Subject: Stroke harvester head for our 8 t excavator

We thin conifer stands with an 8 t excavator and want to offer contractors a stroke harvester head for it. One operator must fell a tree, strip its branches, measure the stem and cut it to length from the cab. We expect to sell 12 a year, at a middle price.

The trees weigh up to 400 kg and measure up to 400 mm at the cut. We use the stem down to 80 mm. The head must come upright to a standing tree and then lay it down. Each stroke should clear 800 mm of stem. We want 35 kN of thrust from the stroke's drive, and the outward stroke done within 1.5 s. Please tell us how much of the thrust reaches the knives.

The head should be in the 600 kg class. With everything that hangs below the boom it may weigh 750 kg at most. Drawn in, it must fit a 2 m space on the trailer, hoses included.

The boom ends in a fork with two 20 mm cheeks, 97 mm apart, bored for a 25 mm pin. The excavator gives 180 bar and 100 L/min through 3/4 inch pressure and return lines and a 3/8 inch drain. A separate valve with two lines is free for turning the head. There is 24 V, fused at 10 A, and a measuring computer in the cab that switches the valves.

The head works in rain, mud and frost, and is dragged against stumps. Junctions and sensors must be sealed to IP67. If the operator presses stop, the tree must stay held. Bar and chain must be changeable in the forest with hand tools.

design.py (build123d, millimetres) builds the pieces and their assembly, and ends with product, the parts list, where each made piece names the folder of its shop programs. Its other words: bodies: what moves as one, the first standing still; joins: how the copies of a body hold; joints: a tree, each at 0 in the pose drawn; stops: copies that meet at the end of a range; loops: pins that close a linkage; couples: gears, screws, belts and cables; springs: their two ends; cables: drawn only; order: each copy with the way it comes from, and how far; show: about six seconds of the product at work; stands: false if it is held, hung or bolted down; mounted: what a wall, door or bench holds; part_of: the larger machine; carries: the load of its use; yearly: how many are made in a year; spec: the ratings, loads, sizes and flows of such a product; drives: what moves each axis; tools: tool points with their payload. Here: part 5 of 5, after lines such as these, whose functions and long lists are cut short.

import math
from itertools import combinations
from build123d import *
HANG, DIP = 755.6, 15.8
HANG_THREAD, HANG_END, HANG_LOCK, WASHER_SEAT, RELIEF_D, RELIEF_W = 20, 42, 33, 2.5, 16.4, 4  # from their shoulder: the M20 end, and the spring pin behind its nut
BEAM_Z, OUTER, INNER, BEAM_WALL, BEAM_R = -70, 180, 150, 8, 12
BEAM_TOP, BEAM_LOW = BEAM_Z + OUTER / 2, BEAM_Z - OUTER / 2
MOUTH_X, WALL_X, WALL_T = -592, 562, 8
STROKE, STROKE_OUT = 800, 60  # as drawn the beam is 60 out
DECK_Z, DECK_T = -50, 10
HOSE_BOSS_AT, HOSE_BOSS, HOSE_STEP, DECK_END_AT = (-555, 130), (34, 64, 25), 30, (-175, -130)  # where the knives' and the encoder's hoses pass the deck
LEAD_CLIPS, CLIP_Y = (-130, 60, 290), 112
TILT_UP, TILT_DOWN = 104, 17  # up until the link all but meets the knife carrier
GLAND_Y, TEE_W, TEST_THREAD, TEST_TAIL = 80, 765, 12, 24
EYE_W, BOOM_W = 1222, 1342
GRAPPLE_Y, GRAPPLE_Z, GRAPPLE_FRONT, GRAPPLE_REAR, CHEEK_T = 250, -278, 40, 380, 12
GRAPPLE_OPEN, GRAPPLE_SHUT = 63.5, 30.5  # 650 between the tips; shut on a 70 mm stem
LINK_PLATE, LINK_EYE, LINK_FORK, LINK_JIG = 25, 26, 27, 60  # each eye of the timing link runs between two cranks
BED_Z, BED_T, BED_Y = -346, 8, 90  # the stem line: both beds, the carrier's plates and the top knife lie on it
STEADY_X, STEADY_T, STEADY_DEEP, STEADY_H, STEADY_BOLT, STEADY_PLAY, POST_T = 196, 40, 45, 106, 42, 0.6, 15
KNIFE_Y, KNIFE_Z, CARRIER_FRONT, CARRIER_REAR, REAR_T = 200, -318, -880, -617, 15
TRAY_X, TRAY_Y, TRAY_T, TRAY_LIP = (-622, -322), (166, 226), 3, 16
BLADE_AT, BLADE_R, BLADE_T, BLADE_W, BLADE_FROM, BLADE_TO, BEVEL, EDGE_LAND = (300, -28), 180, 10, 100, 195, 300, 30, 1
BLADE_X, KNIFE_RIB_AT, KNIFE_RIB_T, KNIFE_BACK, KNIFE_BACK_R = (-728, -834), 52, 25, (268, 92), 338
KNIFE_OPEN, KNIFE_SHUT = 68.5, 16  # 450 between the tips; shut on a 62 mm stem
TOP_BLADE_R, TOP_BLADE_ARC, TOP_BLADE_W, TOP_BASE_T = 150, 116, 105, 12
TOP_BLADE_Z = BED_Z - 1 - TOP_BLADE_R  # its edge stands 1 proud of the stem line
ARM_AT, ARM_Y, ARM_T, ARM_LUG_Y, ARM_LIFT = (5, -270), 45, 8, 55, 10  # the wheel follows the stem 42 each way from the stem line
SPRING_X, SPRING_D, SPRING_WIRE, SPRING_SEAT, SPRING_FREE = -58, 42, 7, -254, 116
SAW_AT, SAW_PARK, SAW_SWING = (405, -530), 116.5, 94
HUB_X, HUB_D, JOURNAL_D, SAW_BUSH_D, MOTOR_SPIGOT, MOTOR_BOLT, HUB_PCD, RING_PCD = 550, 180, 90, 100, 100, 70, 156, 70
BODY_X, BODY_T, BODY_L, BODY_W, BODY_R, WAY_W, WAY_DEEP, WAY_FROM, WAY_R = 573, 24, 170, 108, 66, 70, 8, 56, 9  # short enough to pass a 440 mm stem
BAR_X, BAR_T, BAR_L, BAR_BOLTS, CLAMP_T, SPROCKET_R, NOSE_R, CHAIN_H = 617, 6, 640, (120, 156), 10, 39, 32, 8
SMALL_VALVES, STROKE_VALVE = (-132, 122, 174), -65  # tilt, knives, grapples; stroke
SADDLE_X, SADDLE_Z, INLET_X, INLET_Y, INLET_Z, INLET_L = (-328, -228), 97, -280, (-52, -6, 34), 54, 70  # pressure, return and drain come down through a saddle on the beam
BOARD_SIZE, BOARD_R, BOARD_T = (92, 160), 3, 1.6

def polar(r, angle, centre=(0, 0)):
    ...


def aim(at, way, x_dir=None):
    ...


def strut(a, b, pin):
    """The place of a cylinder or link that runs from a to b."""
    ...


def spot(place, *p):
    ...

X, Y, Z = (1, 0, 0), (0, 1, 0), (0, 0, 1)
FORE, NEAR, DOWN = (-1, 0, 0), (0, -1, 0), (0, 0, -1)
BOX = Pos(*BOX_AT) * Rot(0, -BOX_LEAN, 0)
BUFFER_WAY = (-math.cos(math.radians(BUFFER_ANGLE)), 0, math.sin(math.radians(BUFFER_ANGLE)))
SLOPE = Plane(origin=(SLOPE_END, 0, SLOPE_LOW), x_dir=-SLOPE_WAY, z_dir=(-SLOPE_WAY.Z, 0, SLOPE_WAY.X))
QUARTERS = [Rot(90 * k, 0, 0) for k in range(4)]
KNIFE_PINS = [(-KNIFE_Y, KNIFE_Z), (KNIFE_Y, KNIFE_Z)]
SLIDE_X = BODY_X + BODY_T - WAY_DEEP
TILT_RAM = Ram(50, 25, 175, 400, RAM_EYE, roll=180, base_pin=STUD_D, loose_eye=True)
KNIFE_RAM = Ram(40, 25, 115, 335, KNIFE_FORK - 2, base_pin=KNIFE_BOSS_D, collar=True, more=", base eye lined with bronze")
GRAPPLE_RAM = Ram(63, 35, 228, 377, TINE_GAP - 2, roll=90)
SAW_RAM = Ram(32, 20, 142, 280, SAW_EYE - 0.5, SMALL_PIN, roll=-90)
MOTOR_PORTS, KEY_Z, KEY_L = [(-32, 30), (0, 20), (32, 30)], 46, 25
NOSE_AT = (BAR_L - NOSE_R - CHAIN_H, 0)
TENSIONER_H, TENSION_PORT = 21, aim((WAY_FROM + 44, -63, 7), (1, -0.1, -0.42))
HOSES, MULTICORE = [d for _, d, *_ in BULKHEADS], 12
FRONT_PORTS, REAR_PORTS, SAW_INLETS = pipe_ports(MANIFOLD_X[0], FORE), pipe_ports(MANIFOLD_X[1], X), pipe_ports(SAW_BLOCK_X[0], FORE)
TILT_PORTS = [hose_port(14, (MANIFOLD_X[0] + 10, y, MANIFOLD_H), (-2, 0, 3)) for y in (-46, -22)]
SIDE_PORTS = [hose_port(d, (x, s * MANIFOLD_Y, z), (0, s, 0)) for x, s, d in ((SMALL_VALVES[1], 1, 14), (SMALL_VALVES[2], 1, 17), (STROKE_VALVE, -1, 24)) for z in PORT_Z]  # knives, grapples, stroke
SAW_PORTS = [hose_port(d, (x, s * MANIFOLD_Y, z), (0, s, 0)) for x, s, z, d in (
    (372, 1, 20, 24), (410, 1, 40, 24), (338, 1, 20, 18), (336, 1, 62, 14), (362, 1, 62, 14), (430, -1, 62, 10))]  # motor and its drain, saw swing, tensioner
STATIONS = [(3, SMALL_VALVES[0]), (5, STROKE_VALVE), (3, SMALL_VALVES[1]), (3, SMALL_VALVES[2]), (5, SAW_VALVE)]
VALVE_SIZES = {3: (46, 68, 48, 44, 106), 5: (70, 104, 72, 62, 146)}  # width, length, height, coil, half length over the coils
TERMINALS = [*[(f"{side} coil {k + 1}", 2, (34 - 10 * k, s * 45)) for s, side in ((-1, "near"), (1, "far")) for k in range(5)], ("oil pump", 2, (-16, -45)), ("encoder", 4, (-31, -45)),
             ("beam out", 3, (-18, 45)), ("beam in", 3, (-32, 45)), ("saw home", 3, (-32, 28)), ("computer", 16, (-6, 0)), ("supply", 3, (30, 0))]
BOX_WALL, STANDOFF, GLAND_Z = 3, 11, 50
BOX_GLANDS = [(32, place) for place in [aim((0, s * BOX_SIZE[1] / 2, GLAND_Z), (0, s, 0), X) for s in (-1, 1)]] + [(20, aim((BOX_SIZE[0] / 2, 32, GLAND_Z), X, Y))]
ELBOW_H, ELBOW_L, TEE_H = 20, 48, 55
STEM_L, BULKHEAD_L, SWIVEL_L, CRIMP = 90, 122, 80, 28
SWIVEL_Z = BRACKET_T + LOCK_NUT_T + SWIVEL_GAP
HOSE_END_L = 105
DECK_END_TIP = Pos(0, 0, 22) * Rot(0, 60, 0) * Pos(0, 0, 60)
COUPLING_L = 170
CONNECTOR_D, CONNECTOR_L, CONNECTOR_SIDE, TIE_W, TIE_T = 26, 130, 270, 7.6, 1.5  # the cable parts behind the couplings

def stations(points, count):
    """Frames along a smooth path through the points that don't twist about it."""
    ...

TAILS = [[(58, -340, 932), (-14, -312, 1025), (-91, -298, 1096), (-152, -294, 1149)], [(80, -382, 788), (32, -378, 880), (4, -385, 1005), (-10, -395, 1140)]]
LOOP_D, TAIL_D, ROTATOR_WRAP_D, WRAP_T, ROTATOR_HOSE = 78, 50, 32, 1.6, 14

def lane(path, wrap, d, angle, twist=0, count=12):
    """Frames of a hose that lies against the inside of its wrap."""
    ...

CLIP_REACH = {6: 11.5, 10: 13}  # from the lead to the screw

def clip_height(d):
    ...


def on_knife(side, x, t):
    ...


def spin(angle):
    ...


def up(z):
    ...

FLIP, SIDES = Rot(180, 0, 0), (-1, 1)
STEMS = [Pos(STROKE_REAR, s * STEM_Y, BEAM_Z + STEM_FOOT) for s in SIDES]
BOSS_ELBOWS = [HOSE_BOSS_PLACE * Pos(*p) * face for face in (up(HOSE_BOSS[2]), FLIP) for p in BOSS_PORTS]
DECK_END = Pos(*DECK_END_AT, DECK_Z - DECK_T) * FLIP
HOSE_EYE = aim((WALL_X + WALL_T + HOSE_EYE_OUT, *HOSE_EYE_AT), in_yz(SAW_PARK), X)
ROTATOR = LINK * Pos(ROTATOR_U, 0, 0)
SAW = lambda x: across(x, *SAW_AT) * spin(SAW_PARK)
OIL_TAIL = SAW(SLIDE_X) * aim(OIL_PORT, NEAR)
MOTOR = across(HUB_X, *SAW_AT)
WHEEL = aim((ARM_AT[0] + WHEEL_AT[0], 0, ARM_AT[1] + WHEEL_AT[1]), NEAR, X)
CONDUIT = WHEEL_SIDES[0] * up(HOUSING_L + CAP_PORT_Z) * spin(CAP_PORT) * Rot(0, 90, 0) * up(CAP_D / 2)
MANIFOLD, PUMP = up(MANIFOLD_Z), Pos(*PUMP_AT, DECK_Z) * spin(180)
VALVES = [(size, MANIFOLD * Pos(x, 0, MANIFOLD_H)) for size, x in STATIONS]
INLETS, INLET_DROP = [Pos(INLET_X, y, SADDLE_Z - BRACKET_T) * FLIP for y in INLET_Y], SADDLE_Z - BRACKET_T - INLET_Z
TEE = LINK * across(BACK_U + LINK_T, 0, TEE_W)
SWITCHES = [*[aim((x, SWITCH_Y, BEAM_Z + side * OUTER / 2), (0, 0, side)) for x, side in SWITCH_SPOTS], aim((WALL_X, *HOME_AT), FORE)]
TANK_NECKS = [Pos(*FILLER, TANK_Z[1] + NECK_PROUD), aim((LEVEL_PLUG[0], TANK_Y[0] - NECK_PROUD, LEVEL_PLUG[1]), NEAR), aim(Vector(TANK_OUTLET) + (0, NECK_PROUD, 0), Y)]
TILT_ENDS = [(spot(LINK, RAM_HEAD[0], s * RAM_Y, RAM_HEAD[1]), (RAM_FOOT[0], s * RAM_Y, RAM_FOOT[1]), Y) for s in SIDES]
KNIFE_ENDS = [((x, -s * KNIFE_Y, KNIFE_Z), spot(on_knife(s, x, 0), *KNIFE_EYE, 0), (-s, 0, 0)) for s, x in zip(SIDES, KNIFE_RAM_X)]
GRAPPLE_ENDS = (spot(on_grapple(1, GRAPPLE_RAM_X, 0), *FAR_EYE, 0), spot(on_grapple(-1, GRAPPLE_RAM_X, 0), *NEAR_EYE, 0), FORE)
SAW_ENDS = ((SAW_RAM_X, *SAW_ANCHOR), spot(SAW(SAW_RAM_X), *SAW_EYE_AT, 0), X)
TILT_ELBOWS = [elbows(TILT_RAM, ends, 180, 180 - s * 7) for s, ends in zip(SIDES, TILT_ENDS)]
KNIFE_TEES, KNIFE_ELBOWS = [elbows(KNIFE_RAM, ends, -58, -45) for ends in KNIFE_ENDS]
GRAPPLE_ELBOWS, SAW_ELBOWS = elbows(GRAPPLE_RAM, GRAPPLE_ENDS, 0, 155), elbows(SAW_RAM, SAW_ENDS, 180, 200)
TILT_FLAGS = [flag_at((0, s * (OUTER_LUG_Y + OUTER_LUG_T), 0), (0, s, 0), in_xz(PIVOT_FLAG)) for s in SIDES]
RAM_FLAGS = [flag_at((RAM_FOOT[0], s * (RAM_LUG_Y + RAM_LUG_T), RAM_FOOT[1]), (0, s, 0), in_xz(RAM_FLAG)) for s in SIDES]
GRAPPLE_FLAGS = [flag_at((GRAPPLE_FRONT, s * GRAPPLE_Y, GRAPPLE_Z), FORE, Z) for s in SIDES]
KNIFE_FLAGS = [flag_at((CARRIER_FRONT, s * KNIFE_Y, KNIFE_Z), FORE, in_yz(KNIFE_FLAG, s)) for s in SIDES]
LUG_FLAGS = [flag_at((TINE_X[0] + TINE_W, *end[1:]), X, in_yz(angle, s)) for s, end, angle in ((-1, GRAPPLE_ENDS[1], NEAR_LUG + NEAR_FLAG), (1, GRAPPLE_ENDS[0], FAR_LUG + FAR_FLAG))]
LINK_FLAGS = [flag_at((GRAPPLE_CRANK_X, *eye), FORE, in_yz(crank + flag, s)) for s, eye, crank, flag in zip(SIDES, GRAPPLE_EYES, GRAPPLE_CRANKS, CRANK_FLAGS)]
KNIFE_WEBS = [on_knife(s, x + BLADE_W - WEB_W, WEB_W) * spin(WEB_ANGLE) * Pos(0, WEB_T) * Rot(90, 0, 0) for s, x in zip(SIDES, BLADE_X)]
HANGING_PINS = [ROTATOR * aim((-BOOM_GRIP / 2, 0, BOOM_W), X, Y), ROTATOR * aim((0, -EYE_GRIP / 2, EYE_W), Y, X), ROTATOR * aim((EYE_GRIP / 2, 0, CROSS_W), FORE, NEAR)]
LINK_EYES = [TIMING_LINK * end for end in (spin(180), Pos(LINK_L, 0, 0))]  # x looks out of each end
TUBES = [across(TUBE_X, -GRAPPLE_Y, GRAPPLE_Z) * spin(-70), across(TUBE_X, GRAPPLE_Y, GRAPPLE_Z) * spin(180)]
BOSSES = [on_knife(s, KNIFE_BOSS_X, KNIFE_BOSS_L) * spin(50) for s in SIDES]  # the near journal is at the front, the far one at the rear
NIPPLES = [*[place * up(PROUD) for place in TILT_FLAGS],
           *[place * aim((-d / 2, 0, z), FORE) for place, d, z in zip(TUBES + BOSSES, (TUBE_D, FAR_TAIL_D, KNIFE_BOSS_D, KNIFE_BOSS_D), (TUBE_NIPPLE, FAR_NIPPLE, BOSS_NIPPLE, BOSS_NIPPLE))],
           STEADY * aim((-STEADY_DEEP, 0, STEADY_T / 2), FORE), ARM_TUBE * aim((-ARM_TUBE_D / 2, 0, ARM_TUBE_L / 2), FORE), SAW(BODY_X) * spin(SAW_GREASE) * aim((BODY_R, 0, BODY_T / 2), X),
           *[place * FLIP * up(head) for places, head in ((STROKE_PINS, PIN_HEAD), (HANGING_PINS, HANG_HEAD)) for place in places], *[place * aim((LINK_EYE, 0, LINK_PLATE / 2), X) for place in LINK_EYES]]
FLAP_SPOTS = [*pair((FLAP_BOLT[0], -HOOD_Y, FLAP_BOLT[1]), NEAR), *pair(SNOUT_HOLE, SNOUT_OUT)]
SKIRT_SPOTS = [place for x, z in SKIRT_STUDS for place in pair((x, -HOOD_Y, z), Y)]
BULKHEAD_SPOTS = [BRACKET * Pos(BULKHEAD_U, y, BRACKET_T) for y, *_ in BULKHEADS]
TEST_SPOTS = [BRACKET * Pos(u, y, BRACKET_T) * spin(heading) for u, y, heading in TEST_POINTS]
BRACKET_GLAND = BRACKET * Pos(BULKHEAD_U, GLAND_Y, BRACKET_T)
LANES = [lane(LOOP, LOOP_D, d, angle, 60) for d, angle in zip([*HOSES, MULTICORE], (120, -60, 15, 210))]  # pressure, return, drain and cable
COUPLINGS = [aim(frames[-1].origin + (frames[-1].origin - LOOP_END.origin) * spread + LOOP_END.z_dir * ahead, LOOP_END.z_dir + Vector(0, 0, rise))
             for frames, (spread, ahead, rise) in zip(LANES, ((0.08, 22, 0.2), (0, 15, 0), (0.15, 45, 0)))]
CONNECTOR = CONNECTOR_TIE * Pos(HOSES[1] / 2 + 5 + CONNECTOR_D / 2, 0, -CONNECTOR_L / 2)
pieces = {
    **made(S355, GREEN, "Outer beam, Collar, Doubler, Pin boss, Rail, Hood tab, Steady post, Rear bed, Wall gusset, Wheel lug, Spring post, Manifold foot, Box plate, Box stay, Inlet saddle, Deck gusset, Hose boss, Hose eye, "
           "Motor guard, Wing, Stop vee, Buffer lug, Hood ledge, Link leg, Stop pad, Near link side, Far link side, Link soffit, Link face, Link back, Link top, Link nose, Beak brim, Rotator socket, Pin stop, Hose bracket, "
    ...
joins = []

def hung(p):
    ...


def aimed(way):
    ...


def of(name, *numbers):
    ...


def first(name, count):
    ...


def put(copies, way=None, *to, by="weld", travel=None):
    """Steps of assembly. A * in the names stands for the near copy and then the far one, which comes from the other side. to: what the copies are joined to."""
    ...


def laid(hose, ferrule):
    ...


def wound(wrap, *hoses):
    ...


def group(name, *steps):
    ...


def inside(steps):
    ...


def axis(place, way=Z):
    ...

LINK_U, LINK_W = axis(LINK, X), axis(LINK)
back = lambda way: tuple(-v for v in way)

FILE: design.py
# Wear plate, S690QL and 42CrMo4 are preheated; screws are 8.8 or better, and those in tapped holes are set with medium threadlocker.
# Seams are MAG fillets, and their beads are not drawn
frame = group(
    "frame", put("Outer beam-1"), put("Collar-1", FORE, "Outer beam-1"), put("Doubler-*", NEAR, "Outer beam-1"), put("Pin boss-*", NEAR, "Outer beam-1"),
    put("Front grapple plate-1", DOWN, "Outer beam-1"), put("Rear grapple plate-1", DOWN, "Outer beam-1"), put("Wheel lug-*", DOWN, "Outer beam-1", "Front grapple plate-1"), put("Spring post-1", DOWN, "Outer beam-1"),
    put("Deck-*", NEAR, "Outer beam-1", "Collar-1", "Front grapple plate-1", "Rear grapple plate-1"), put("Deck gusset-*", DOWN, "Outer beam-1", "Deck-*", "Wheel lug-*"), put("Hose boss-1", Z, "Deck-2"),
    put("Steady post-1", NEAR, "Deck-1"), put("Stem bed-1", DOWN, "Front grapple plate-1", "Rear grapple plate-1"),
    put("Rail-*", NEAR, "Deck-*"), put("Hood tab-*", Z, "Deck-*"), put("Inner lug-*", Z, "Deck-*"), put("Outer lug-*", Z, "Deck-*"), put("Ram lug-*", Z, "Deck-*"),
    put(first("Manifold foot", 4) + first("Box stay", 2), Z, "Outer beam-1"), put("Box plate-1", Z, *first("Box stay", 2)), put("Inlet saddle-1", Z, "Outer beam-1", "Deck-1", "Deck-2"),
    put("Saw wall-1", X, "Outer beam-1"), put("Wall gusset-*", NEAR, "Outer beam-1", "Saw wall-1"),
    put("Rear bed-1", DOWN, "Rear grapple plate-1", "Saw wall-1"), put("Motor guard-1", DOWN, "Saw wall-1"), put("Hood ledge-1", FORE, "Saw wall-1"),
    put("Wing-*", NEAR, "Saw wall-1"), put("Stop vee-*", NEAR, "Wing-*"), put("Buffer lug-*", NEAR, "Wing-*"), put(["Anchor stud-1", "Hose eye-1"], X, "Saw wall-1"),
    put("Shot guard-1", X, "Saw wall-1"), put("Saw roof-1", X, "Saw wall-1"), put("Saw guard-1", X, "Shot guard-1", "Saw roof-1"))
link = group(
    "link", *[group(f"leg {k}", put(of("Link leg", k)), put(of("Ram stud", k), way, *of("Link leg", k))) for k, way in ((1, NEAR), (2, Y))], put("Link soffit-1"), put("@leg *", NEAR), put("Link face-1", Z, "Link soffit-1", "Link leg-1", "Link leg-2"), put("Link back-1", LINK_U, "Link soffit-1", "Link leg-1", "Link leg-2"),
    put("Near link side-1", NEAR, "Link leg-1", "Link face-1", "Link back-1"), put("Far link side-1", Y, "Link leg-2", "Link face-1", "Link back-1"),
    put("Link top-1", LINK_U, "Near link side-1", "Far link side-1", travel=300), put("Link nose-1", back(LINK_U), "Near link side-1", "Far link side-1"),
    put("Beak brim-1", NEAR, "Link top-1", "Link nose-1", "Near link side-1"), put("Beak brim-2", Y, "Link top-1", "Link nose-1", "Far link side-1"), put("Rotator socket-1", LINK_W, "Link top-1"), put("Pin stop-1", LINK_U, "Link top-1"),
    put("Stop pad-*", NEAR, "Link leg-*"), put("Tilt bush-*", NEAR, "Link leg-*", by="press"))
carrier = group(
    "carrier", put("Inner beam-1"), put(first("Tail rib", 2), X, "Inner beam-1"), put("Nose cap-1", FORE, "Inner beam-1"), put("Nose strap-1", Z, "Inner beam-1"), put("Nose cheek-*", NEAR, "Inner beam-1"),
    put("Pin boss-3", NEAR, "Nose cheek-1"), put("Pin boss-4", Y, "Nose cheek-2"), put("Carrier bridge-1", DOWN, "Inner beam-1", "Nose cheek-1", "Nose cheek-2"),
    put("Carrier deck-1", DOWN, "Nose cheek-1", "Nose cheek-2", "Carrier bridge-1"),
    put("Carrier front-1", FORE, "Carrier deck-1", "Nose cheek-1", "Nose cheek-2"), put("Carrier rear-1", DOWN, "Carrier deck-1"),
    put("Carrier gusset-*", NEAR, "Nose cheek-*", "Carrier deck-1"), put("Sloping shoulder-*", NEAR, "Nose cheek-*", "Carrier front-1", "Carrier gusset-*"),
    put("Carrier shoulder-*", NEAR, "Nose cheek-*", "Carrier gusset-*", "Carrier deck-1"),
    put("Carrier rib-*", NEAR, "Carrier shoulder-*", "Carrier gusset-*", "Carrier deck-1"), put("Hose tray-1", Z, "Carrier deck-1"), put("Deflector-*", NEAR, "Carrier gusset-*", "Carrier rib-*", "Carrier deck-1"))
top_knife = group("top knife", put("Top blade-1"), put("Top base-1", Z, "Top blade-1"), put("Top gusset-1", Z, "Top blade-1", "Top base-1"))


def bushes(k, tube, way=FORE):
    return put(of("Pivot bush", k), way, tube, by="press") + put(of("Pivot bush", k + 1), back(way), tube, by="press")


def knife(name, k):
    boss, rib, web, blade = [f"Knife {piece}-{k}" for piece in ("boss", "rib", "web", "blade")]
    return group(name, put(boss), put(of("Knife lug", 2 * k - 1, 2 * k), Z, boss), put(rib, DOWN, boss), put(web, axis(KNIFE_WEBS[k - 1], DOWN), rib, boss), put(blade, FORE, rib, web),
                 bushes(3 + 2 * k, boss, axis(BOSSES[k - 1], DOWN)), put(of("Nipple", 4 + k), axis(BOSSES[k - 1], FORE)))


def knife_with_cylinder(name, k, fittings):
    way = KNIFE_ENDS[k - 1][2]
    return group(f"{name} with cylinder", put(f"@{name}"), put(of("Knife barrel", k) + of("Knife rod", k), Z), put(of("Knife ram pin", k), back(way), travel=100), put(of("Circlip", 2 + k), way, travel=20),
                 put(fittings, axis(strut(*KNIFE_ENDS[k - 1])), travel=20))


near_knife, far_knife = knife("near knife", 1), knife("far knife", 2)

def tine(k, *ribs):
    outward = NEAR if k < 3 else Y
    return put(of("Tine face", k), (0, -outward[1], 1), *ribs) + put(of("Tine back", k), (0, outward[1], -1), *ribs) + put(of("Tine cap", k) if k < 3 else of("Far tine cap"), outward, *ribs)


near_grapple = group(
    "near grapple", put("Grapple tube-1"), put("Thrust ring-1", FORE, "Grapple tube-1", travel=200), put("Thrust ring-2", X, "Grapple tube-1", travel=200), put("Lug rib-2", FORE, "Grapple tube-1"), put("Lug rib-1", FORE, "Grapple tube-1"),
    put("Tine rib-1", X, "Grapple tube-1"), put("Crank cheek-1", X, "Grapple tube-1"), put("Crank rib-1", X, "Grapple tube-1"),
    tine(1, "Lug rib-1", "Lug rib-2"), tine(2, "Tine rib-1", "Crank rib-1"), bushes(1, "Grapple tube-1"), put("Nipple-3", axis(TUBES[0], FORE)))
far_grapple = group(
    "far grapple", put("Far grapple tube-1"), put("Far tine rib-1", FORE, "Far grapple tube-1", travel=200), put("Far tine rib-2", X, "Far grapple tube-1", travel=200), tine(3, "Far tine rib-1", "Far tine rib-2"),
    put("Grapple lug-2", FORE, "Far grapple tube-1"), put("Grapple lug-1", FORE, "Far grapple tube-1"), put(first("Grapple crank", 2), X, "Far grapple tube-1"),
    bushes(3, "Far grapple tube-1"), put("Nipple-4", axis(TUBES[1], FORE)))
grapple_link = group("grapple link", put("Grapple link-1"), put(first("Link bush", 2), X, "Grapple link-1", by="press"), *[put(of("Nipple", n), axis(NIPPLES[n - 1])) for n in (15, 16)])
tank = group(
    "tank", put("Tank shell-1"), put(first("Tank boss", 2) + of("Tank neck"), Z, "Tank shell-1"), put("Tank neck-2", NEAR, "Tank shell-1"), put("Tank back-1", FORE, "Tank shell-1", travel=400), put("Tank neck-3", Y, "Tank back-1"),
    put("Tank end-1", X, "Tank shell-1", "Tank back-1"), put("Tank corner-1", (1, -1, 0), "Tank shell-1", "Tank end-1"), put("Level plug-1", NEAR), put("Tank outlet-1", Y))


def inner_fixing(spots, washers, nuts, offset=0):
    return [step for k, place in enumerate(spots, 1) for step in put(of(washers, k + offset), axis(place), travel=30) + put(of(nuts, k), axis(place), travel=30)]


main_hood = group(
    "main hood", put("Main hood-1"), put("Hood slope-1", tuple(SLOPE.z_dir), "Main hood-1"), put(of("Skirt stud", 1, 3, 5), Y, "Main hood-1"), put(of("Skirt stud", 2, 4, 6), NEAR, "Main hood-1"),
    put("Skirt-*", Y, travel=40), inner_fixing(SKIRT_SPOTS, "Skirt washer", "Skirt nut"))
front_hood = group(
    "front hood", put("Front hood-1"), put("Hood nose-1", FORE, "Front hood-1"), put("Hood brow-1", Z, "Front hood-1", "Hood nose-1"), put("Hood corner-*", (-1, -1, 1), "Front hood-1", "Hood nose-1", "Hood brow-1"),
    put("Side flap-*", DOWN), put("Nose flap-*", DOWN), *[put(of("Flap washer", k), axis(place)) + put(of("Flap bolt", k), axis(place)) for k, place in enumerate(FLAP_SPOTS, 1)],
    inner_fixing([place * FLIP for place in FLAP_SPOTS], "Flap washer", "Flap nut", 4))
arm = group(
    "arm", put("Arm tube-1"), put("Arm plate-*", NEAR, "Arm tube-1"), put("Spring seat-1", Z, "Arm plate-1", "Arm plate-2"), put("Spring post-2", Z, "Spring seat-1"), put("Arm bush-*", NEAR, "Arm tube-1", by="press"), put("Nipple-8", DOWN))
wheel = group(
    "wheel", put("Wheel hub-1"), *[put(name, NEAR) for name in ("Wheel disc-1", "Wheel spacer-1", "Wheel disc-2", "Wheel spacer-2", "Wheel disc-3")], put(first("Disc screw", 3), NEAR))
FLAGGED = [("Tilt pin", "Main flag", 0, TILT_FLAGS), ("Grapple pin", "Main flag", 2, GRAPPLE_FLAGS), ("Knife pin", "Main flag", 4, KNIFE_FLAGS), ("Ram pin", "Ram flag", 0, RAM_FLAGS), ("Grapple ram pin", "Lug flag", 0, LUG_FLAGS),
           ("Grapple link pin", "Lug flag", 2, LINK_FLAGS)]
flag_pins = [step for pin, flag, offset, places in FLAGGED for k, place in enumerate(places, 1) for step in group(f"{pin.lower()} {k}", put(of(pin, k)), put(of(flag, k + offset), axis(place), *of(pin, k)))]
saw_body = group(
    "saw body", put("Saw body-1"), put("Crank stud-1", X, "Saw body-1"), put("Saw bush-1", X, "Saw body-1", by="press"), put("Nipple-9", axis(NIPPLES[8])), put("Tensioner-1", X), put(first("Tensioner screw", 2), X),
    put("Slide stop-1", X, "Saw body-1", by="press"), put("Saw slide-1", X), put(first("Slide gib", 2), X), put(first("Gib screw", 4), X), put("Oil tail-1", axis(OIL_TAIL)))
junction = group("junction", put("Junction box-1"), put("Box gland-*", NEAR), put("Box gland nut-*", Y, travel=20), put("Cable gland-2", axis(BOX, X)), put("Cable gland nut-1", axis(BOX, FORE), travel=20))


def pinned(k, pin):
    """The k-th of the pins that the head hangs on goes in, and is greased and locked. The cross pin's washer and nut come from below, behind the link's nose."""
    way = axis(HANGING_PINS[k - 1])
    nut = [tuple(Vector(way) * (HANG_END + 4))] + ([tuple(Vector(LINK_W) * -60)] if k == 3 else [])
    return [*put(pin, back(way), travel=200), *put(of("Nipple", 11 + k), back(way), travel=20), *put(of("Pin washer", k), nut), *put(of("Pin nut", k), nut),
            *put(of("Spring pin", k + 1), axis(HANGING_PINS[k - 1], NEAR), pin, by="press", travel=40)]


def pin_set(k, pin):
    return [pin, *of("Nipple", 11 + k), *of("Pin washer", k), *of("Pin nut", k), *of("Spring pin", k + 1)]


OUT_OF_BOX = lambda lift: [(lift, 0, 0), (0, -900, 0)]

order = [
    *frame, *link, *carrier, *top_knife, *near_knife, *far_knife, *near_grapple, *far_grapple, *grapple_link, *tank, *main_hood, *front_hood, *arm, *wheel, *flag_pins, *saw_body, *junction,
    *knife_with_cylinder("near knife", 1, first("Hose tee", 2)), *knife_with_cylinder("far knife", 2, of("Hose elbow", 5, 6)),
    *group("knives", put("@near knife with cylinder"), put("@far knife with cylinder", FORE, travel=260)),
    # retaining compound holds the tail pads' buttons for fitting; the outer beam then shuts them in
    *group("beam", put("@carrier"), *[put(of("Tail shim", k), axis(turned, DOWN)) + put(of("Tail pad", k), axis(turned, DOWN), "Inner beam-1", by="glue") for k, turned in enumerate(QUARTERS, 1)],
           put(["Stroke barrel-1", "Stroke rod-1"], X, travel=1400), put("Stroke pin-2", NEAR, travel=250), put("Circlip-2", Y), put("Nipple-11", NEAR),
           put("Barrel guide-1", [(40, 0, 0), (0, 0, 150)]), put("Barrel guide-2", [(40, 0, 0), (0, 0, -150)]), put(first("Guide washer", 4), X, travel=20), put(first("Guide screw", 4), X, travel=40),
           put("@top knife", FORE), put(first("Top knife bolt", 4), FORE), put("@knives", DOWN, travel=300), put("@knife pin 1", FORE, travel=320), put("@knife pin 2", FORE, travel=320),
           put(of("Flag bolt", 5, 6), FORE), put(of("End washer", 3, 4), X), put(of("End bolt", 3, 4), X),
           put("Pad keeper-*", [(320, 0, 0), (0, -300, 0)]),
           *[put(of("Mouth pad", k), axis(turned), travel=25) + put(of("Mouth shim", k), axis(turned), travel=25) for k, turned in enumerate(QUARTERS, 1)]),
    *group("wheel arm", put("@arm"), put("@wheel", DOWN), put("Wheel shaft-1", NEAR, travel=200), put("Spring pin-1", DOWN, "Wheel hub-1", "Wheel shaft-1", by="press"), put("Bearing housing-*", NEAR),
           put(["Bearing inner-*", "Bearing outer-*"], NEAR), put("Encoder magnet-1", NEAR), group("encoder", put("Encoder cap-1"), put("Encoder-1", Y, "Encoder cap-1", by="glue"), put("Conduit end-1", axis(CONDUIT))), put("@encoder", NEAR), put("Bearing cover-1", Y),
           put(first("Housing screw", 3), NEAR), put(of("Housing screw", 4, 5, 6), Y)),
    *put("@frame"),
    *group("far grapple with cylinder", put(["Grapple barrel-1", "Grapple rod-1"]), put(of("Hose elbow", 7, 8), X), put("@far grapple", Y), put("@grapple ram pin 2", X)),
    *put("@far grapple with cylinder", Y, travel=800), *put("@grapple pin 2", FORE, travel=400),
    *put("Steady half-1", NEAR), *put("@near grapple", NEAR, travel=700), *put("@grapple pin 1", FORE, travel=400), *put("@grapple ram pin 1", [(110, 0, 0), (0, -200, 0)]),
    *put(of("Short flag bolt", 3, 4), X, travel=20), *put(of("Flag bolt", 3, 4), FORE), *put("End washer-*", [(20, 0, 0), (0, 0, -300)]), *put("End bolt-*", [(40, 0, 0), (0, 0, -300)]),
    *put("Steady half-2", NEAR), *put(first("Steady bolt", 2) + of("Nipple", 7), NEAR), *put("@grapple link", axis(LINK_EYES[0], X), travel=650),
    *put("@grapple link pin 1", [(-52, 0, 0), (0, -200, 0)]), *put("@grapple link pin 2", [(-52, 0, 0), (0, 0, -100)]), *put("Short flag bolt-5", [(-20, 0, 0), (0, -200, 0)]), *put("Short flag bolt-6", [(-20, 0, 0), (0, 0, -150)]),
    *put("Wheel spring-1", DOWN), *put("@wheel arm", DOWN, travel=250), *put("Arm pin-1", Y, travel=160), *put("Circlip-5", NEAR, travel=30),
    *put("@beam", FORE, travel=1500), *put("Stroke pin-1", NEAR, travel=300), *put("Circlip-1", Y, travel=30), *put("Nipple-10", NEAR, travel=30),
    *put(first("Beam grommet", 2), Z), *put(first("Port stem", 2), Z, travel=120), *put(of("Keeper bolt", 1, 2), [(-25, 0, 0), (0, -15, 0), (0, 0, 400)]), *put(of("Keeper bolt", 5, 6), [(-25, 0, 0), (0, 15, 0), (0, 0, 400)]),
    *put(of("Keeper bolt", 3, 4), [(-25, 0, 0), (0, -70, 0), (0, 0, 400)]), *put(of("Keeper bolt", 7, 8), [(-25, 0, 0), (0, 70, 0), (0, 0, 400)]),
    *put("@tank", NEAR), *put(first("Tank bolt", 2) + of("Filler cap"), Z),
    *put("Saw hub-1", [(-45, 0, 0), (0, 0, 800)]), *put(first("Hub bolt", 4), FORE), *group("motor", put(["Saw motor-1", "Motor shaft-1"]), put("Motor key-1", Z)), *put("@motor", [(-35, 0, 0), (0, 0, 8), (-35, 0, 0), (0, 0, 800)]), *put(first("Motor washer", 2), FORE, travel=10), *put(first("Motor bolt", 2), FORE, travel=32),
    *put("@saw body", OUT_OF_BOX(45)), *put("Saw ring-1", OUT_OF_BOX(30)), *put(first("Ring screw", 4), X, travel=30), *put("Sprocket-1", OUT_OF_BOX(45)),
    *put(["Saw barrel-1", "Saw rod-1"], OUT_OF_BOX(38)), *put(first("Small circlip", 2), X, travel=20), *put(of("Hose elbow", 9, 10), X, travel=20),
    *put(["Saw bar-1", "Nose wheel-1"], OUT_OF_BOX(15)), *put("Saw chain-1", OUT_OF_BOX(22)), *put("Bar clamp-1", OUT_OF_BOX(5)), *put(first("Bar bolt", 2), X, travel=40),
    *put("Chain catcher-1", OUT_OF_BOX(5)), *put("Sprocket screw-1", X, travel=50),
    *put(["Deck grommet-1", "Grapple grommet-1", "Slot guard-1"], Z), *put("Wall grommet-1", FORE, travel=30), *put("Eye grommet-1", axis(HOSE_EYE), travel=30),
    *put(of("Hose elbow", 11, 12), Z), *put(of("Hose elbow", 13, 14), [(0, 0, -20), (0, 250, 0)]), *put("Deck hose end-1", DOWN, travel=20),
    *put(first("Pump lead clip", 3) + first("Switch lead clip", 3), Z), *put(first("Clip screw", 6), Z),
    *put(first("Inlet elbow", 2) + of("Drain inlet elbow"), X, travel=100), *put(of("Main lock nut", 3, 4) + of("Drain lock nut", 2), Z), *put(of("Main hose end", 3, 4) + of("Drain hose end", 2), Z),
    *put("Proximity switch-1", Z), *put("Proximity switch-2", DOWN, travel=30), *put("Proximity switch-3", FORE, travel=30), *put("Oil pump-1", Z), *put(first("Pump screw", 2), Z),
    *put(["Manifold-1", "Saw manifold-1"], Z), *put(first("Manifold screw", 8), Z), *put(first("Small valve", 3) + ["Stroke valve-1", "Large valve-1", "Accumulator-1"], Z),
    *put(first("Small valve screw", 12) + first("Large valve screw", 8), Z),
    *put("@junction", axis(BOX)), *[step for name, count in (("Box seal", 4), ("Box screw", 4), ("Junction board", 1), ("Board screw", 6), ("Box lid", 1), ("Lid screw", 4)) for step in put(first(name, count), axis(BOX))],
    *put("@main hood", Z, travel=400), *put("@front hood", Z, travel=400), *put(of("Hood washer", 1, 3), NEAR), *put(of("Hood bolt", 1, 3), NEAR), *put(of("Hood washer", 2, 4), Y), *put(of("Hood bolt", 2, 4), Y),
    *put(first("Slope washer", 2), tuple(SLOPE.z_dir)), *put(first("Slope bolt", 2), tuple(SLOPE.z_dir)), *put(first("Buffer", 2), BUFFER_WAY), *put("Buffer nut-*", [Vector(BUFFER_WAY) * -20, (0, -150, 0)]),
    *put("@link", Z, travel=400), *put("@tilt pin 1", NEAR), *put("@tilt pin 2", Y), *put(["Flag bolt-*", "Nipple-*"], NEAR),
    *[step for k, way in ((1, NEAR), (2, Y)) for step in group(f"tilt cylinder {k}", put(of("Tilt barrel", k) + of("Tilt rod", k)), put(of("Rod eye", k), axis(strut(*TILT_ENDS[0]), X)), put(of("Hose elbow", 2 * k - 1, 2 * k), axis(TILT_ELBOWS[0][0])))
      + [{**put(f"@tilt cylinder {k}", way)[0], "turn": {"at": hung(TILT_ENDS[k - 1][0]), "axis": list(Y), "angle": -15}}]],
    *put("@ram pin 1", NEAR), *put("@ram pin 2", Y), *put("Short flag bolt-*", NEAR), *put("Stud washer-*", NEAR), *put("Stud bolt-*", NEAR),
    *put("Tee block-1", LINK_U), *put(first("Tee screw", 2), LINK_U), *put(["Rotator body-1", "Rotator shaft-1"], LINK_W), *pinned(3, "Rotator pin-2"),
    *group("bracket", put("Hose bracket-1"), put(["Pressure elbow-1", "Return elbow-1", "Drain elbow-1", "Cable gland-1"], LINK_W),
           put(first("Main lock nut", 2) + of("Drain lock nut"), back(LINK_W)), put(first("Main hose end", 2) + of("Drain hose end"), back(LINK_W))),
    *put("@bracket", LINK_U), *put(first("Bracket washer", 2), LINK_W, travel=30), *put(first("Bracket bolt", 2), LINK_W, travel=30), *put(first("Test point", 4), LINK_W, travel=30),
    *put("Hanger-1", LINK_W), *pinned(2, "Rotator pin-1"), *pinned(1, "Boom pin-1"),
    *laid("Pressure hose-1", "Pressure elbow-1"), *laid("Return hose-1", "Return elbow-1"), *laid("Drain hose-1", "Drain elbow-1"),
    *[step for coupling, hose, place in zip(first("Main coupling", 2) + of("Drain coupling"), ("Pressure hose-1", "Return hose-1", "Drain hose-1"), COUPLINGS) for step in put(coupling, axis(place), hose, by="crimp")],
    *laid("Pressure tail-1", "Main coupling-1"), *laid("Return tail-1", "Main coupling-2"), *laid("Left-turn hose-1", "Rotator body-1"), *laid("Right-turn hose-1", "Rotator body-1"),  # the rotator's hose ends screw into it
    *put("Cable connector-1", axis(CONNECTOR, X), travel=60), *wound("Cable tie-1", "Main coupling-2", "Cable connector-1"),
    *wound("Loop wrap-1", "Pressure hose-1", "Return hose-1", "Drain hose-1"), *wound("Pressure wrap-1", "Pressure tail-1"), *wound("Return wrap-1", "Return tail-1"), *wound("Rotator wrap-1", "Left-turn hose-1", "Right-turn hose-1"),
]
joins += [[f"{a}-{k}", b, by] for a, b, by in (("Bearing inner", "Wheel shaft-1", "press"), ("Link leg", "Link soffit-1", "weld")) for k in (1, 2)]

bodies = {
    "boom pin": pin_set(1, "Boom pin-1"),
    "hanger": ["Hanger-1", *pin_set(2, "Rotator pin-1")],
    "rotator": ["Rotator body-1", "Rotator wrap-1", "Left-turn hose-1", "Right-turn hose-1"],
    "link": [*inside(link), "Rotator shaft-1", *pin_set(3, "Rotator pin-2"), "Hose bracket-1", *first("Bracket bolt", 2), *first("Bracket washer", 2), "Pressure elbow-1", "Return elbow-1", "Drain elbow-1", "Cable gland-1",
             *first("Main lock nut", 2), "Drain lock nut-1", "Cable connector-1", "Cable tie-1", *first("Test point", 4),
             *first("Main hose end", 2), "Drain hose end-1", *first("Main coupling", 2), "Drain coupling-1", "Pressure hose-1", "Return hose-1", "Drain hose-1", "Pressure tail-1", "Return tail-1",
             "Loop wrap-1", "Pressure wrap-1", "Return wrap-1", "Tee block-1", *first("Tee screw", 2), *first("Stud washer", 2), *first("Stud bolt", 2)],
    "near tilt barrel": ["Tilt barrel-1", *of("Hose elbow", 1, 2)], "near tilt rod": ["Tilt rod-1", "Rod eye-1"],
    "far tilt barrel": ["Tilt barrel-2", *of("Hose elbow", 3, 4)], "far tilt rod": ["Tilt rod-2", "Rod eye-2"],
    "carrier": [*inside(carrier + top_knife), *first("Tail pad", 4), *first("Tail shim", 4), "Stroke rod-1", "Stroke pin-2", "Circlip-2", *first("Top knife bolt", 4), *first("Knife pin", 2), *of("Main flag", 5, 6), *of("Flag bolt", 5, 6),
                *of("End washer", 3, 4), *of("End bolt", 3, 4), "Nipple-11", *first("Barrel guide", 2), *first("Guide washer", 4), *first("Guide screw", 4)],
    "near knife": [*inside(near_knife), "Knife ram pin-1", "Circlip-3"], "near knife barrel": ["Knife barrel-1", *first("Hose tee", 2)], "near knife rod": ["Knife rod-1"],
    "far knife": [*inside(far_knife), "Knife ram pin-2", "Circlip-4"], "far knife barrel": ["Knife barrel-2", *of("Hose elbow", 5, 6)], "far knife rod": ["Knife rod-2"],
    "near grapple": [*inside(near_grapple), "Grapple ram pin-1", "Grapple link pin-1", *of("Lug flag", 1, 3), *of("Short flag bolt", 3, 5)],
    "far grapple": [*inside(far_grapple), "Grapple ram pin-2", "Grapple link pin-2", *of("Lug flag", 2, 4), *of("Short flag bolt", 4, 6)],
    "grapple link": inside(grapple_link), "grapple barrel": ["Grapple barrel-1", *of("Hose elbow", 7, 8)], "grapple rod": ["Grapple rod-1"],
    "wheel arm": [*inside(arm), *first("Bearing housing", 2), *first("Bearing outer", 2), "Encoder cap-1", "Encoder-1", "Conduit end-1", "Bearing cover-1", *first("Housing screw", 6)],
    "wheel": [*inside(wheel), "Wheel shaft-1", "Spring pin-1", *first("Bearing inner", 2), "Encoder magnet-1"],
    "saw": [*inside(saw_body), "Small circlip-2", "Saw bar-1", "Saw chain-1", "Bar clamp-1", *first("Bar bolt", 2)], "nose wheel": ["Nose wheel-1"],
    "saw barrel": ["Saw barrel-1", *of("Hose elbow", 9, 10)], "saw rod": ["Saw rod-1"],
    "sprocket": ["Motor shaft-1", "Motor key-1", "Sprocket-1", "Chain catcher-1", "Sprocket screw-1"],
}
bodies["frame"] = [name for name in inside(order) if not any(name in body for body in bodies.values())]


def joint(name, on, moves, at, way, span=None, kind="hinge", **more):
    return {"name": name, "type": kind, "on": on, "moves": moves, "at": hung(at), "axis": aimed(way), **({"range": list(span)} if span else {}), **more}


def cylinder(name, on, ram, ends, swing=70):
    """Its loop sets how far it swings; the piston's two ends are the stops of its axis."""
    out = math.dist(*ends[:2]) - ram.closed
    return [joint(f"{name} cylinder", on, f"{name} barrel", ends[0], ends[2], (-swing, swing)), joint(f"{name} piston", f"{name} barrel", f"{name} rod", ends[1], axis(strut(*ends), X), (-out, ram.stroke - out), "slide")]


def loop(a, b, at, way):
    return {"between": [a, b], "at": hung(at), "axis": aimed(way)}


joints = [
    joint("boom swing", "boom pin", "hanger", spot(ROTATOR, 0, 0, BOOM_W), LINK_U, (-75, 75), holds_by="load"),
    joint("hanger swing", "hanger", "rotator", spot(ROTATOR, 0, 0, EYE_W), Y, (-70, 70), holds_by="load"),  # both swing free
    joint("rotate", "rotator", "link", spot(ROTATOR, 0, 0, 1060), LINK_W, (-150, 150)),  # as far as the hose loop allows
    joint("tilt", "link", "frame", (0, 0, 0), Y, (-TILT_DOWN, TILT_UP), after={"stroke": -STROKE_OUT}),  # the computer tilts up only while the beam is in
    *cylinder("near tilt", "link", TILT_RAM, TILT_ENDS[0]), *cylinder("far tilt", "link", TILT_RAM, TILT_ENDS[1]),
    joint("stroke", "frame", "carrier", (MOUTH_X, 0, BEAM_Z), FORE, (-STROKE_OUT, STROKE - STROKE_OUT), "slide"),
    *[joint(name, "carrier", name, (eye[0], *pin), way, (-KNIFE_OPEN, KNIFE_SHUT)) for name, pin, (_, eye, way) in zip(("near knife", "far knife"), KNIFE_PINS, KNIFE_ENDS)],
    *cylinder("near knife", "far knife", KNIFE_RAM, KNIFE_ENDS[0], 80), *cylinder("far knife", "near knife", KNIFE_RAM, KNIFE_ENDS[1], 80),
    joint("grapples", "frame", "near grapple", (STEADY_X, -GRAPPLE_Y, GRAPPLE_Z), X, (-GRAPPLE_OPEN, GRAPPLE_SHUT)),
    joint("far grapple", "frame", "far grapple", (STEADY_X, GRAPPLE_Y, GRAPPLE_Z), FORE, (-GRAPPLE_OPEN - 3, GRAPPLE_SHUT + 3)),
    joint("grapple link", "near grapple", "grapple link", spot(LINK_EYES[0], 0, 0, LINK_PLATE / 2), X, (-90, 90)), *cylinder("grapple", "far grapple", GRAPPLE_RAM, GRAPPLE_ENDS),
    joint("saw swing", "frame", "saw", (BODY_X + BODY_T / 2, *SAW_AT), X, (0, SAW_SWING)), *cylinder("saw", "frame", SAW_RAM, SAW_ENDS),
    joint("saw drive", "frame", "sprocket", (HUB_X, *SAW_AT), X), joint("nose wheel", "saw", "nose wheel", spot(SAW(BAR_X + BAR_T / 2), *NOSE_AT, 0), X),
    joint("wheel arm", "frame", "wheel arm", (ARM_AT[0], 0, ARM_AT[1]), Y, (-ARM_LIFT, ARM_LIFT)), joint("measuring wheel", "wheel arm", "wheel", WHEEL.position, Y),
]
loops = [
    loop("near tilt rod", "frame", TILT_ENDS[0][1], Y), loop("far tilt rod", "frame", TILT_ENDS[1][1], Y), loop("near knife rod", "near knife", KNIFE_ENDS[0][1], X), loop("far knife rod", "far knife", KNIFE_ENDS[1][1], X),
    loop("grapple rod", "near grapple", GRAPPLE_ENDS[1], X), loop("grapple link", "far grapple", spot(LINK_EYES[1], 0, 0, LINK_PLATE / 2), X), loop("saw rod", "saw", SAW_ENDS[1], X),
]


def lead(port, length):
    """Two points of a line that leaves a port straight."""
    return [port.position, spot(port, 0, 0, length)]


def entry(port, length):
    return lead(port, length)[::-1]


def run(body, *points, r=200):
    """A line's way over one body: straights between points, with bends as wide as fit, up to r."""
    points = [Vector(p) for p in points]
    ways, lengths = [(b - a).normalized() for a, b in zip(points, points[1:])], [(b - a).length for a, b in zip(points, points[1:])]
    turns = [0, *[math.tan(math.radians(a.get_angle(b)) / 2) for a, b in zip(ways, ways[1:])], 0]
    radii = [length / max(a + b, length / r) for length, a, b in zip(lengths, turns, turns[1:])]
    stops = [(points[0], ways[0])]
    for k, p in enumerate(points[1:-1], 1):
        back = min(radii[k - 1:k + 1]) * turns[k]
        stops += [(p - ways[k - 1] * back, ways[k - 1]), (p + ways[k] * back, ways[k])]
    stops.append((points[-1], ways[-1]))
    return [[body, hung(p), aimed(way)] for (p, way), (q, _) in zip(stops, [*stops[1:], (Vector(), 0)]) if (p - q).length > 1]


def along(body, frames, sense=1):
    return [[body, hung(frame.origin), aimed(frame.z_dir * sense)] for frame in frames[::sense]]


def cable(d, *legs, finish="black rubber"):
    return {"d": d, "finish": finish, "through": [stop for leg in legs for stop in leg]}


def shifted(points, aside, above=0):
    return [(x - 0.8 * above, y + aside, z + 0.6 * above) for x, y, z in points]


def in_box(k):
    """From terminal k on the board out through a side gland."""
    x, y = TERMINALS[k][2]
    u, w = polar(8.5, 45 * sum(at[1] * y > 0 for *_, at in TERMINALS[:k]))
    return [spot(BOX, *p) for p in ((x, y, STANDOFF + BOARD_T), (x, y, GLAND_Z + w), (u, math.copysign(86, y), GLAND_Z + w), (u, math.copysign(150, y), GLAND_Z + w))]


def clipped(side, d, aside=0):
    """Along a deck through its row of clips."""
    return [(x, side * (CLIP_Y - CLIP_REACH[d]) + aside, DECK_Z + clip_height(d)) for x in (LEAD_CLIPS[0] - 25, LEAD_CLIPS[-1] + 25)]


def coil_lead(k):
    """It droops from the box, and runs aft at the height of its plug."""
    side, (size, valve) = SIDES[k // 5], VALVES[k % 5]
    if STATIONS[k % 5][1] == STROKE_VALVE:  # whose coils are on its pilot valve
        size, valve = 3, valve * up(VALVE_SIZES[5][2])
    _, length, height, *_ = VALVE_SIZES[size]
    plug, lane = spot(valve, 0, side * (length / 2 + 42), height + 18), side * (130 + 7 * (k % 5))
    return cable(6, run("frame", *in_box(k), (-320, side * (150 + 7 * (k % 5)), 70 + 7 * (k % 5)), (-220, lane, plug[2]), (plug[0], lane, plug[2]), plug, r=40))


def in_arch(k, d, angle):
    """A line's way through the near or the far arch."""
    return [stop for body, path in ARCHES[k].items() for stop in along(body, lane(path, ARCH_D, d, angle, count=4))]


def spiral(body, path):
    """The dark joint between the turns of an arch's wrap."""
    r, count = ARCH_D / 2 - 1, round(stations(path, 1)[1] / ARCH_PITCH * 6)
    places, way = [Location(frame) * spin(60 * k) for k, frame in enumerate(stations(path, count)[0])], Vector(0, math.tau * r, ARCH_PITCH).normalized()
    return cable(3.5, [[body, hung(spot(place, r, 0, 0)), aimed(axis(place, way))] for place in places])


SWIVELS, INLET_ENDS = [[place * FLIP * up(SWIVEL_Z + SWIVEL_L) for place in row] for row in (BULKHEAD_SPOTS, INLETS)]
FRONT, REAR, SAW_IN, TILT, SIDE, SAW_OUT = [[MANIFOLD * port for _, port in row] for row in (FRONT_PORTS, REAR_PORTS, SAW_INLETS, TILT_PORTS, SIDE_PORTS, SAW_PORTS)]
TEST_TAILS = [place * FLIP * up(TEST_TAIL) for place in TEST_SPOTS]
TEE_IN, TEE_OUT = [TEE * aim((s * 11, -56, 17), NEAR) for s in SIDES], [[TEE * aim((s * 56, v, 17), (s, 0, 0)) for v in (-13, 13)] for s in SIDES]
MOTOR_ENDS = [MOTOR * aim((u, 128, -128), Y) for u, _ in MOTOR_PORTS]
BARBS = [PUMP * aim((48, y, 34), X) for y in (10, -10)]
TIP = aim((ELBOW_L, 0, ELBOW_H), X)
ARCH_D, ARCH_PITCH = 48, 28
ARCHES = [{"link": [(420, -45, 550), (406, -45, 478), (372, -45, 412), (322, -45, 366)], "frame": [(110, -45, 334), (24, -45, 347), (-70, -45, 357), (-165, -45, 336), (-238, -45, 282)]},
          {"link": [(440, 55, 440), (400, 55, 396), (360, 55, 366), (322, 55, 347)], "frame": [(110, 55, 330), (10, 55, 342), (-90, 55, 355), (-178, 55, 334), (-240, 55, 286)]}]
LEG_WRAPS = [[(372, s * 163, 685), (316, s * 182, 664), (260, s * 242, 554)] for s in SIDES]  # the wrapped pair down each leg
ROLL_X, TRAY_Z = -70, -180  # the corners of the knives' rolling loop; the height of its lower run
ROLL_REACH = ROLL_X - HOSE_BOSS_AT[0] - ELBOW_L

# Oil: 180 bar and 100 L/min from the carrier, by the pressure, return and drain hoses to the manifold; the rotator has two hoses from a valve of the carrier.
#   Port reliefs let a falling tree take the head down; a pilot check holds the grapples, and a reducing valve lets the knives follow the stem.
#   Behind that valve a pilot check holds the knives too. An accumulator behind the check lets them give way over knots, and a hand valve empties it into the return. The saw's valve has a manifold of its own.
#   One saw coil runs the motor, tensions the chain and feeds the bar at 70 bar; the other swings it home. The stroke waits for the home switch.
#   The stroke's valve is proportional: 100 L/min push the beam out and 50 draw it in, both at about 850 mm/s. The computer ramps it down to a creep before a log's
#   length and at each end switch; the cylinder's cushions take what is left.
#   All hoses are SAE 100R17, which bends to R50 (DN6), R65 (DN10) and R120 (DN19). The saw's two thin hoses draw 200 from their bights as the bar swings.
# Current: 24 V from the carrier, 8 A at most, fused there at 10 A, by a cable of 2 x 1.5 and 16 x 0.5 mm2 from the measuring computer in the cab to the junction board.
#   It parts at a sealed 19-pole connector beside the hose couplings.
#   Each valve coil (1.25 A or 1.5 A) and the oil pump (0.9 A) has a core from its short-proof high-side driver in the computer, an LED and a diode on the board, and a lead.
#   All return by the common 0 V, so a core that chafes to the frame trips its driver and starts nothing.
#   The encoder (two channels) and the three proximity switches (beam out, beam in, saw home) take 0.2 A from the board and have a core for each signal.
# Stop: the cab's stop button and safety lever cut the 24 V and the oil; the valves centre by their springs, the saw motor runs down, and each cylinder stays where it is.
# The stroke and saw motor lines and those between the manifolds are steel pipe, the coil leads are tied in two looms, the chain-oil hoses have ear clips, and the pairs down the legs are in spiral wrap; all are drawn as plain lines
cables = [
    cable(29, run("link", *lead(SWIVELS[0], 3)), in_arch(0, 29, 180), run("frame", *entry(INLET_ENDS[0], 3))),  # pressure
    cable(29, run("link", *lead(SWIVELS[1], 290), (320, 4, 366), r=150), run("frame", (110, 4, 372), (-60, 4, 404), (-205, 2, 364), *entry(INLET_ENDS[1], 85))),  # return, bare, above the wraps
    cable(18, run("link", *lead(SWIVELS[2], 60)), in_arch(1, 18, 200), run("frame", *entry(INLET_ENDS[2], 3))),  # drain
    *[cable(d, run("frame", spot(inlet, INLET_L, 0, INLET_DROP), port.position)) for d, inlet, port in zip(HOSES, INLETS, FRONT)],  # on to the manifold, and to the saw's
    *[cable(d, run("frame", a.position, b.position)) for d, a, b in zip(HOSES, REAR, SAW_IN)],
    cable(14, run("link", *lead(TEE_IN[1], 25), (418, -25, 556), (421, -32, 520)), in_arch(0, 14, 35)[1:], run("frame", (-236, -25, 213), *entry(TILT[1], 42))),  # tilt
    cable(14, run("link", *lead(TEE_IN[0], 22), (406, -35, 565), (405, -32, 520)), in_arch(0, 14, -35)[1:], run("frame", (-246, -39, 215), *entry(TILT[0], 25))),
    *[cable(5, run("link", *lead(tail, 3)), run("link", *entry(TEE * aim((u, 26, v), Y), 3))) for tail, (u, v) in zip(TEST_TAILS, ((-24, 10), (-8, 10), (-16, 23), (16, 10)))],  # gauge lines
    *[cable(14, run("link", *lead(TEE_OUT[k][0], 106), *shifted(LEG_WRAPS[k][1:], 0, -8)), run(f"{side} tilt barrel", *entry(TILT_ELBOWS[k][0] * TIP, 15))) for k, side in enumerate(("near", "far"))],
    *[cable(14, run("link", *lead(TEE_OUT[k][1], 120), *shifted(LEG_WRAPS[k][1:], 0, 8)), run(f"{side} tilt barrel", (210, s * 267, 430), *entry(TILT_ELBOWS[k][1] * TIP, 40))) for k, s, side in ((0, -1, "near"), (1, 1, "far"))],
    cable(14, run("frame", *lead(SIDE[0], 63), (-212, 160, -6), (-330, 122, -22), *entry(BOSS_ELBOWS[0] * TIP, 60))),  # knives, to the boss in the deck
    cable(14, run("frame", *lead(SIDE[1], 72), (-212, 174, 0), (-330, 150, -22), *entry(BOSS_ELBOWS[1] * TIP, 60))),

    *[cable(14, run("frame", *lead(BOSS_ELBOWS[2 + k] * TIP, ROLL_REACH), (ROLL_X, y, TRAY_Z), (ROLL_X - 80, y, TRAY_Z)),  # and on by a rolling loop into the tray
            run("carrier", (TRAY_X[1], y, TRAY_Z), (-500, y, TRAY_Z), (-590, end, z), (-612, end, z)), run("near knife barrel", *entry(KNIFE_TEES[1 - k] * up(TEE_H), 1.5)))
      for k, y, end, z in ((0, 196, 189, -159), (1, 214, 215, -166))],
    *[cable(11, run("near knife barrel", *lead(tee * TIP, 2)), run("carrier", (-742.5, 20, z), (-742.5, -20, z)), run("far knife barrel", *entry(elbow * TIP, 2)))  # across to the far knife's cylinder
      for tee, elbow, z in zip(KNIFE_TEES, KNIFE_ELBOWS, (-236, -254))],
    cable(17, run("frame", *lead(SIDE[2], 68), (304, 177, 42), (312, 162, -50), (324, 167, -92)),  # grapples, in slack loops under the deck
          run("grapple barrel", (304, 90, -204), (271, 55, -225), *entry(GRAPPLE_ELBOWS[0] * TIP, 67))),
    cable(17, run("frame", *lead(SIDE[3], 67), (307, 177, 81), (312, 138, -50), (313, 152, -115)), run("grapple barrel", (269, 107, -266), (235, 81, -288), *entry(GRAPPLE_ELBOWS[1] * TIP, 67))),
    cable(24, run("frame", *lead(SIDE[4], 91), (438, -189, 123), (506, -162, 177), *entry(STEMS[0] * up(STEM_L), 87))),  # stroke
    cable(24, run("frame", *lead(SIDE[5], 91), (444, -190, 156), *entry(STEMS[1] * up(STEM_L), 93))),
    cable(24, run("frame", *lead(SAW_OUT[0], 58), (425, 193, 4), (436, 141, -136), *entry(MOTOR_ENDS[2], 204))),  # saw motor
    cable(24, run("frame", *lead(SAW_OUT[1], 70), (479, 183, -33), (416, 132, -161), *entry(MOTOR_ENDS[0], 112))),
    cable(18, run("frame", *lead(SAW_OUT[2], 81), (462, 153, -52), (457, 116, -149), *entry(MOTOR_ENDS[1], 156))),
    cable(14, run("frame", *lead(SAW_OUT[3], 80), (471, 175, 126), (664, 165, 118), (667, 305, -35)), run("saw barrel", *entry(SAW_ELBOWS[0] * TIP, 5))),  # saw swing
    cable(14, run("frame", *lead(SAW_OUT[4], 60), (480, 166, 106), (640, 179, 101), (680, 290, -60)), run("saw barrel", (685, 345, -240), *entry(SAW_ELBOWS[1] * TIP, 30))),
    cable(10, run("frame", *lead(SAW_OUT[5], 52), (410, -135, 222), (472, 82, 232), (505, 150, 90), (599, 164, 93), *entry(HOSE_EYE * Pos(-5, 0, -20), 80)),  # chain tension, with a bight under the hood
          run("saw", *entry(SAW(SLIDE_X) * TENSION_PORT, 5))),
    cable(10, run("frame", *lead(TANK_NECKS[2] * up(18), 40), (205, -140, -125), (205, -140, -16), *entry(BARBS[1], 40))),  # chain oil
    cable(8, run("frame", *lead(BARBS[0], 54), (233, -150, 54), (323, -118, 252), (398, -103, 279), (452, 113, 267), (509, 137, 134), (615, 144, 108), *entry(HOSE_EYE * Pos(5, 0, -20), 81), (600, 360, -281)),
          run("saw", *entry(OIL_TAIL * up(14), 1.5))),
    cable(17, run("link", *lead(COUPLINGS[2] * up(COUPLING_L), 3)), along("link", lane(TAILS[1], TAIL_D, 17, 180, count=5)[1:])),  # drain, on to the boom
    cable(MULTICORE, along("link", lane(TAILS[0], TAIL_D, MULTICORE, 150, count=5), -1), run("link", *entry(CONNECTOR * up(CONNECTOR_L), 5))),  # from the boom to the connector, and on to the board
    cable(MULTICORE, run("link", *lead(CONNECTOR * FLIP, 5)), along("link", LANES[3][:-1], -1),
          run("link", (637, -31, 840), (512, 81, 913), *entry(BRACKET_GLAND, 10)[:1], (463, 79, 690), (470, 79, 630), (541, 73, 513), (490, 70, 480), (456, 70, 451)), in_arch(1, MULTICORE, 20),
          run("frame", *entry(BOX * BOX_GLANDS[2][1], 40)[:1], spot(BOX, -6, 32, GLAND_Z), spot(BOX, *TERMINALS[-2][2], STANDOFF + BOARD_T))),
    cable(6, run("frame", *in_box(10), (-350, -181, 33), (-204, -122, -36), *clipped(-1, 6), (335, -99, -40), (350, -105, 33), (425, -150, 45), spot(PUMP, -70, 0, 52), r=40)),  # oil pump
    cable(6, run("frame", *in_box(11), (-328, -185, 25), (*DECK_END_AT, 17), (*DECK_END_AT, DECK_Z - 3), r=40)),  # encoder, in a hose from the deck on
    cable(13, run("frame", *lead(DECK_END * DECK_END_TIP, 20)), run("wheel arm", *entry(CONDUIT * up(HOSE_END_L), 14))),
    cable(5, run("frame", *in_box(12), (-291, 131, 99), *entry(SWITCHES[0] * up(50), 43), r=40)),  # proximity switches
    cable(5, run("frame", *in_box(13), (-316, 172, 46), (-201, 100, -36), *clipped(1, 10, -2.5), (332, 98, -41), (385, 92, 0), (418, 119, -33), (422, 111, -261), *entry(SWITCHES[1] * up(50), 52), r=40)),
    cable(5, run("frame", *in_box(14), (-362, 177, 41), (-203, 110, -33), *clipped(1, 10, 2.5), (360, 102, -42), (400, 128, -17), (443, 122, -20), (474, 132, -109), (472, 340, -343), *entry(SWITCHES[2] * up(50), 35), r=40)),
    *[coil_lead(k) for k in range(10)],
    *[cable(ARCH_D, *[along(body, stations(path, 4)[0]) for body, path in arch.items()], finish="#f0cc1e plastic") for arch in ARCHES],  # spiral wrap
    *[spiral(body, path) for arch in ARCHES for body, path in arch.items()],
    *[cable(34, run("link", *path), finish="black plastic") for path in LEG_WRAPS],
]


def move(seconds, rotate=0, boom_swing=0, hanger_swing=DIP, **axes):
    """The hanger swings by DIP when a stem holds the beam level. One valve works both knives."""
    axes |= {"rotate": rotate, "boom_swing": boom_swing, "hanger_swing": hanger_swing}
    if "knives" in axes:
        axes["near_knife"] = axes["far_knife"] = axes.pop("knives")
    return {"move": {name.replace("_", " "): value for name, value in axes.items()}, "seconds": seconds}


product = {
    "name": "Stroke harvester head", "yearly": 12, "pieces": pieces, "bodies": bodies, "joins": joins, "joints": joints, "loops": loops, "order": order, "cables": cables,
    "stands": False, "mounted": ["Boom pin-1"], "part_of": "8 t excavator",
    "stops": [{"joint": "wheel arm", "at": angle, "between": ["Arm plate-1", "Front grapple plate-1"]} for angle in (-ARM_LIFT, ARM_LIFT)],
    "couples": [{"follows": "nose wheel", "drive": "saw drive", "between": ["Nose wheel-1", "Sprocket-1"], "belt": "Saw chain-1"}],
    "springs": [{"copy": "Wheel spring-1", "from": ["frame", hung((SPRING_X, 0, BEAM_LOW))], "to": ["wheel arm", hung((SPRING_X, 0, SPRING_SEAT))]}],
    "drives": [  # at 180 bar, the saw swing at 70; rated at the lever as drawn, peak at the longest; trapped oil holds each axis
        {"joint": "rotate", "by": ["Rotator body-1", "Rotator shaft-1"], "rated": 1000, "peak": 1100, "speed": 120},
        {"joint": "tilt", "by": ["Tilt barrel-1", "Tilt rod-1"], "rated": 4100, "peak": 6800, "speed": 70},
        {"joint": "stroke", "by": ["Stroke barrel-1", "Stroke rod-1"], "rated": 35000, "peak": 35300, "speed": 850},  # outward; it draws the stem in with 17 kN
        *[{"joint": name, "by": [f"Knife barrel-{k}", f"Knife rod-{k}"], "rated": 1700, "peak": 1900, "speed": 90} for k, name in ((1, "near knife"), (2, "far knife"))],
        {"joint": "grapples", "by": ["Grapple barrel-1", "Grapple rod-1"], "rated": 4100, "peak": 4400, "speed": 90},
        {"joint": "saw swing", "by": ["Saw barrel-1", "Saw rod-1"], "rated": 240, "peak": 320, "speed": 90},
        {"joint": "saw drive", "by": ["Saw motor-1", "Motor shaft-1"], "rated": 25, "peak": 28, "speed": 60000},
    ],
    "tools": [{"on": "Stem bed-1", "at": hung((STEADY_X, 0, BED_Z - 100)), "payload_kg": 400}],
    "show": [
        move(0.4, stroke=-STROKE_OUT, knives=-60, grapples=-55, hanger_swing=0),  # empty, the head hangs plumb under its pins
        move(1.5, rotate=25, tilt=TILT_UP, boom_swing=3, hanger_swing=-8),  # tilted up and open at the tree
        move(0.7, rotate=25, knives=0, grapples=5, hanger_swing=1.5),  # the grip draws it the last 10 degrees to the trunk
        move(1, rotate=25, saw_swing=90, saw_drive=2160, hanger_swing=1.5),  # felling cut
        move(1.5, tilt=0, saw_swing=0),
        move(1, stroke=STROKE - STROKE_OUT, knives=-4),  # delimb
        move(0.3, knives=8, grapples=-8),
        move(0.9, stroke=0, measuring_wheel=-760),  # draw the stem in and measure it
        move(0.8, grapples=5, saw_swing=70, saw_drive=4320),  # crosscut
        move(0.8, saw_swing=0, grapples=0, knives=0, hanger_swing=0),
    ],
    "carries": [{"on": first("Tine face", 3), "newtons": 4000}],  # a 400 kg tree
    "spec": {
        "grams": 600000 + 32500,
        "volts": 24, "ip": 67,
        "work": [{"drive": "stroke", "by": "fluid", "out": "stroke", "travel": STROKE, "newtons": 35000, "rated": 35300}],
        "loads": [{"on": "Knife blade-1", "newtons": 35000, "way": aimed(X), "at": hung(spot(on_knife(-1, BLADE_X[0], 0), *polar(BLADE_R, 235, BLADE_AT), 0))},
                  {"on": "Top blade-1", "newtons": 35000, "way": aimed(X), "at": hung((CARRIER_FRONT - TOP_BLADE_W, 0, TOP_BLADE_Z + TOP_BLADE_R))}],  # a branch stalls the stroke
        "flows": [{"of": "chain oil", "bar": 0, "in": hung(spot(TANK_NECKS[0], 0, 0, -15)), "out": hung(spot(TANK_NECKS[2], 0, 0, 10)), "bore": 4}],
    },
}
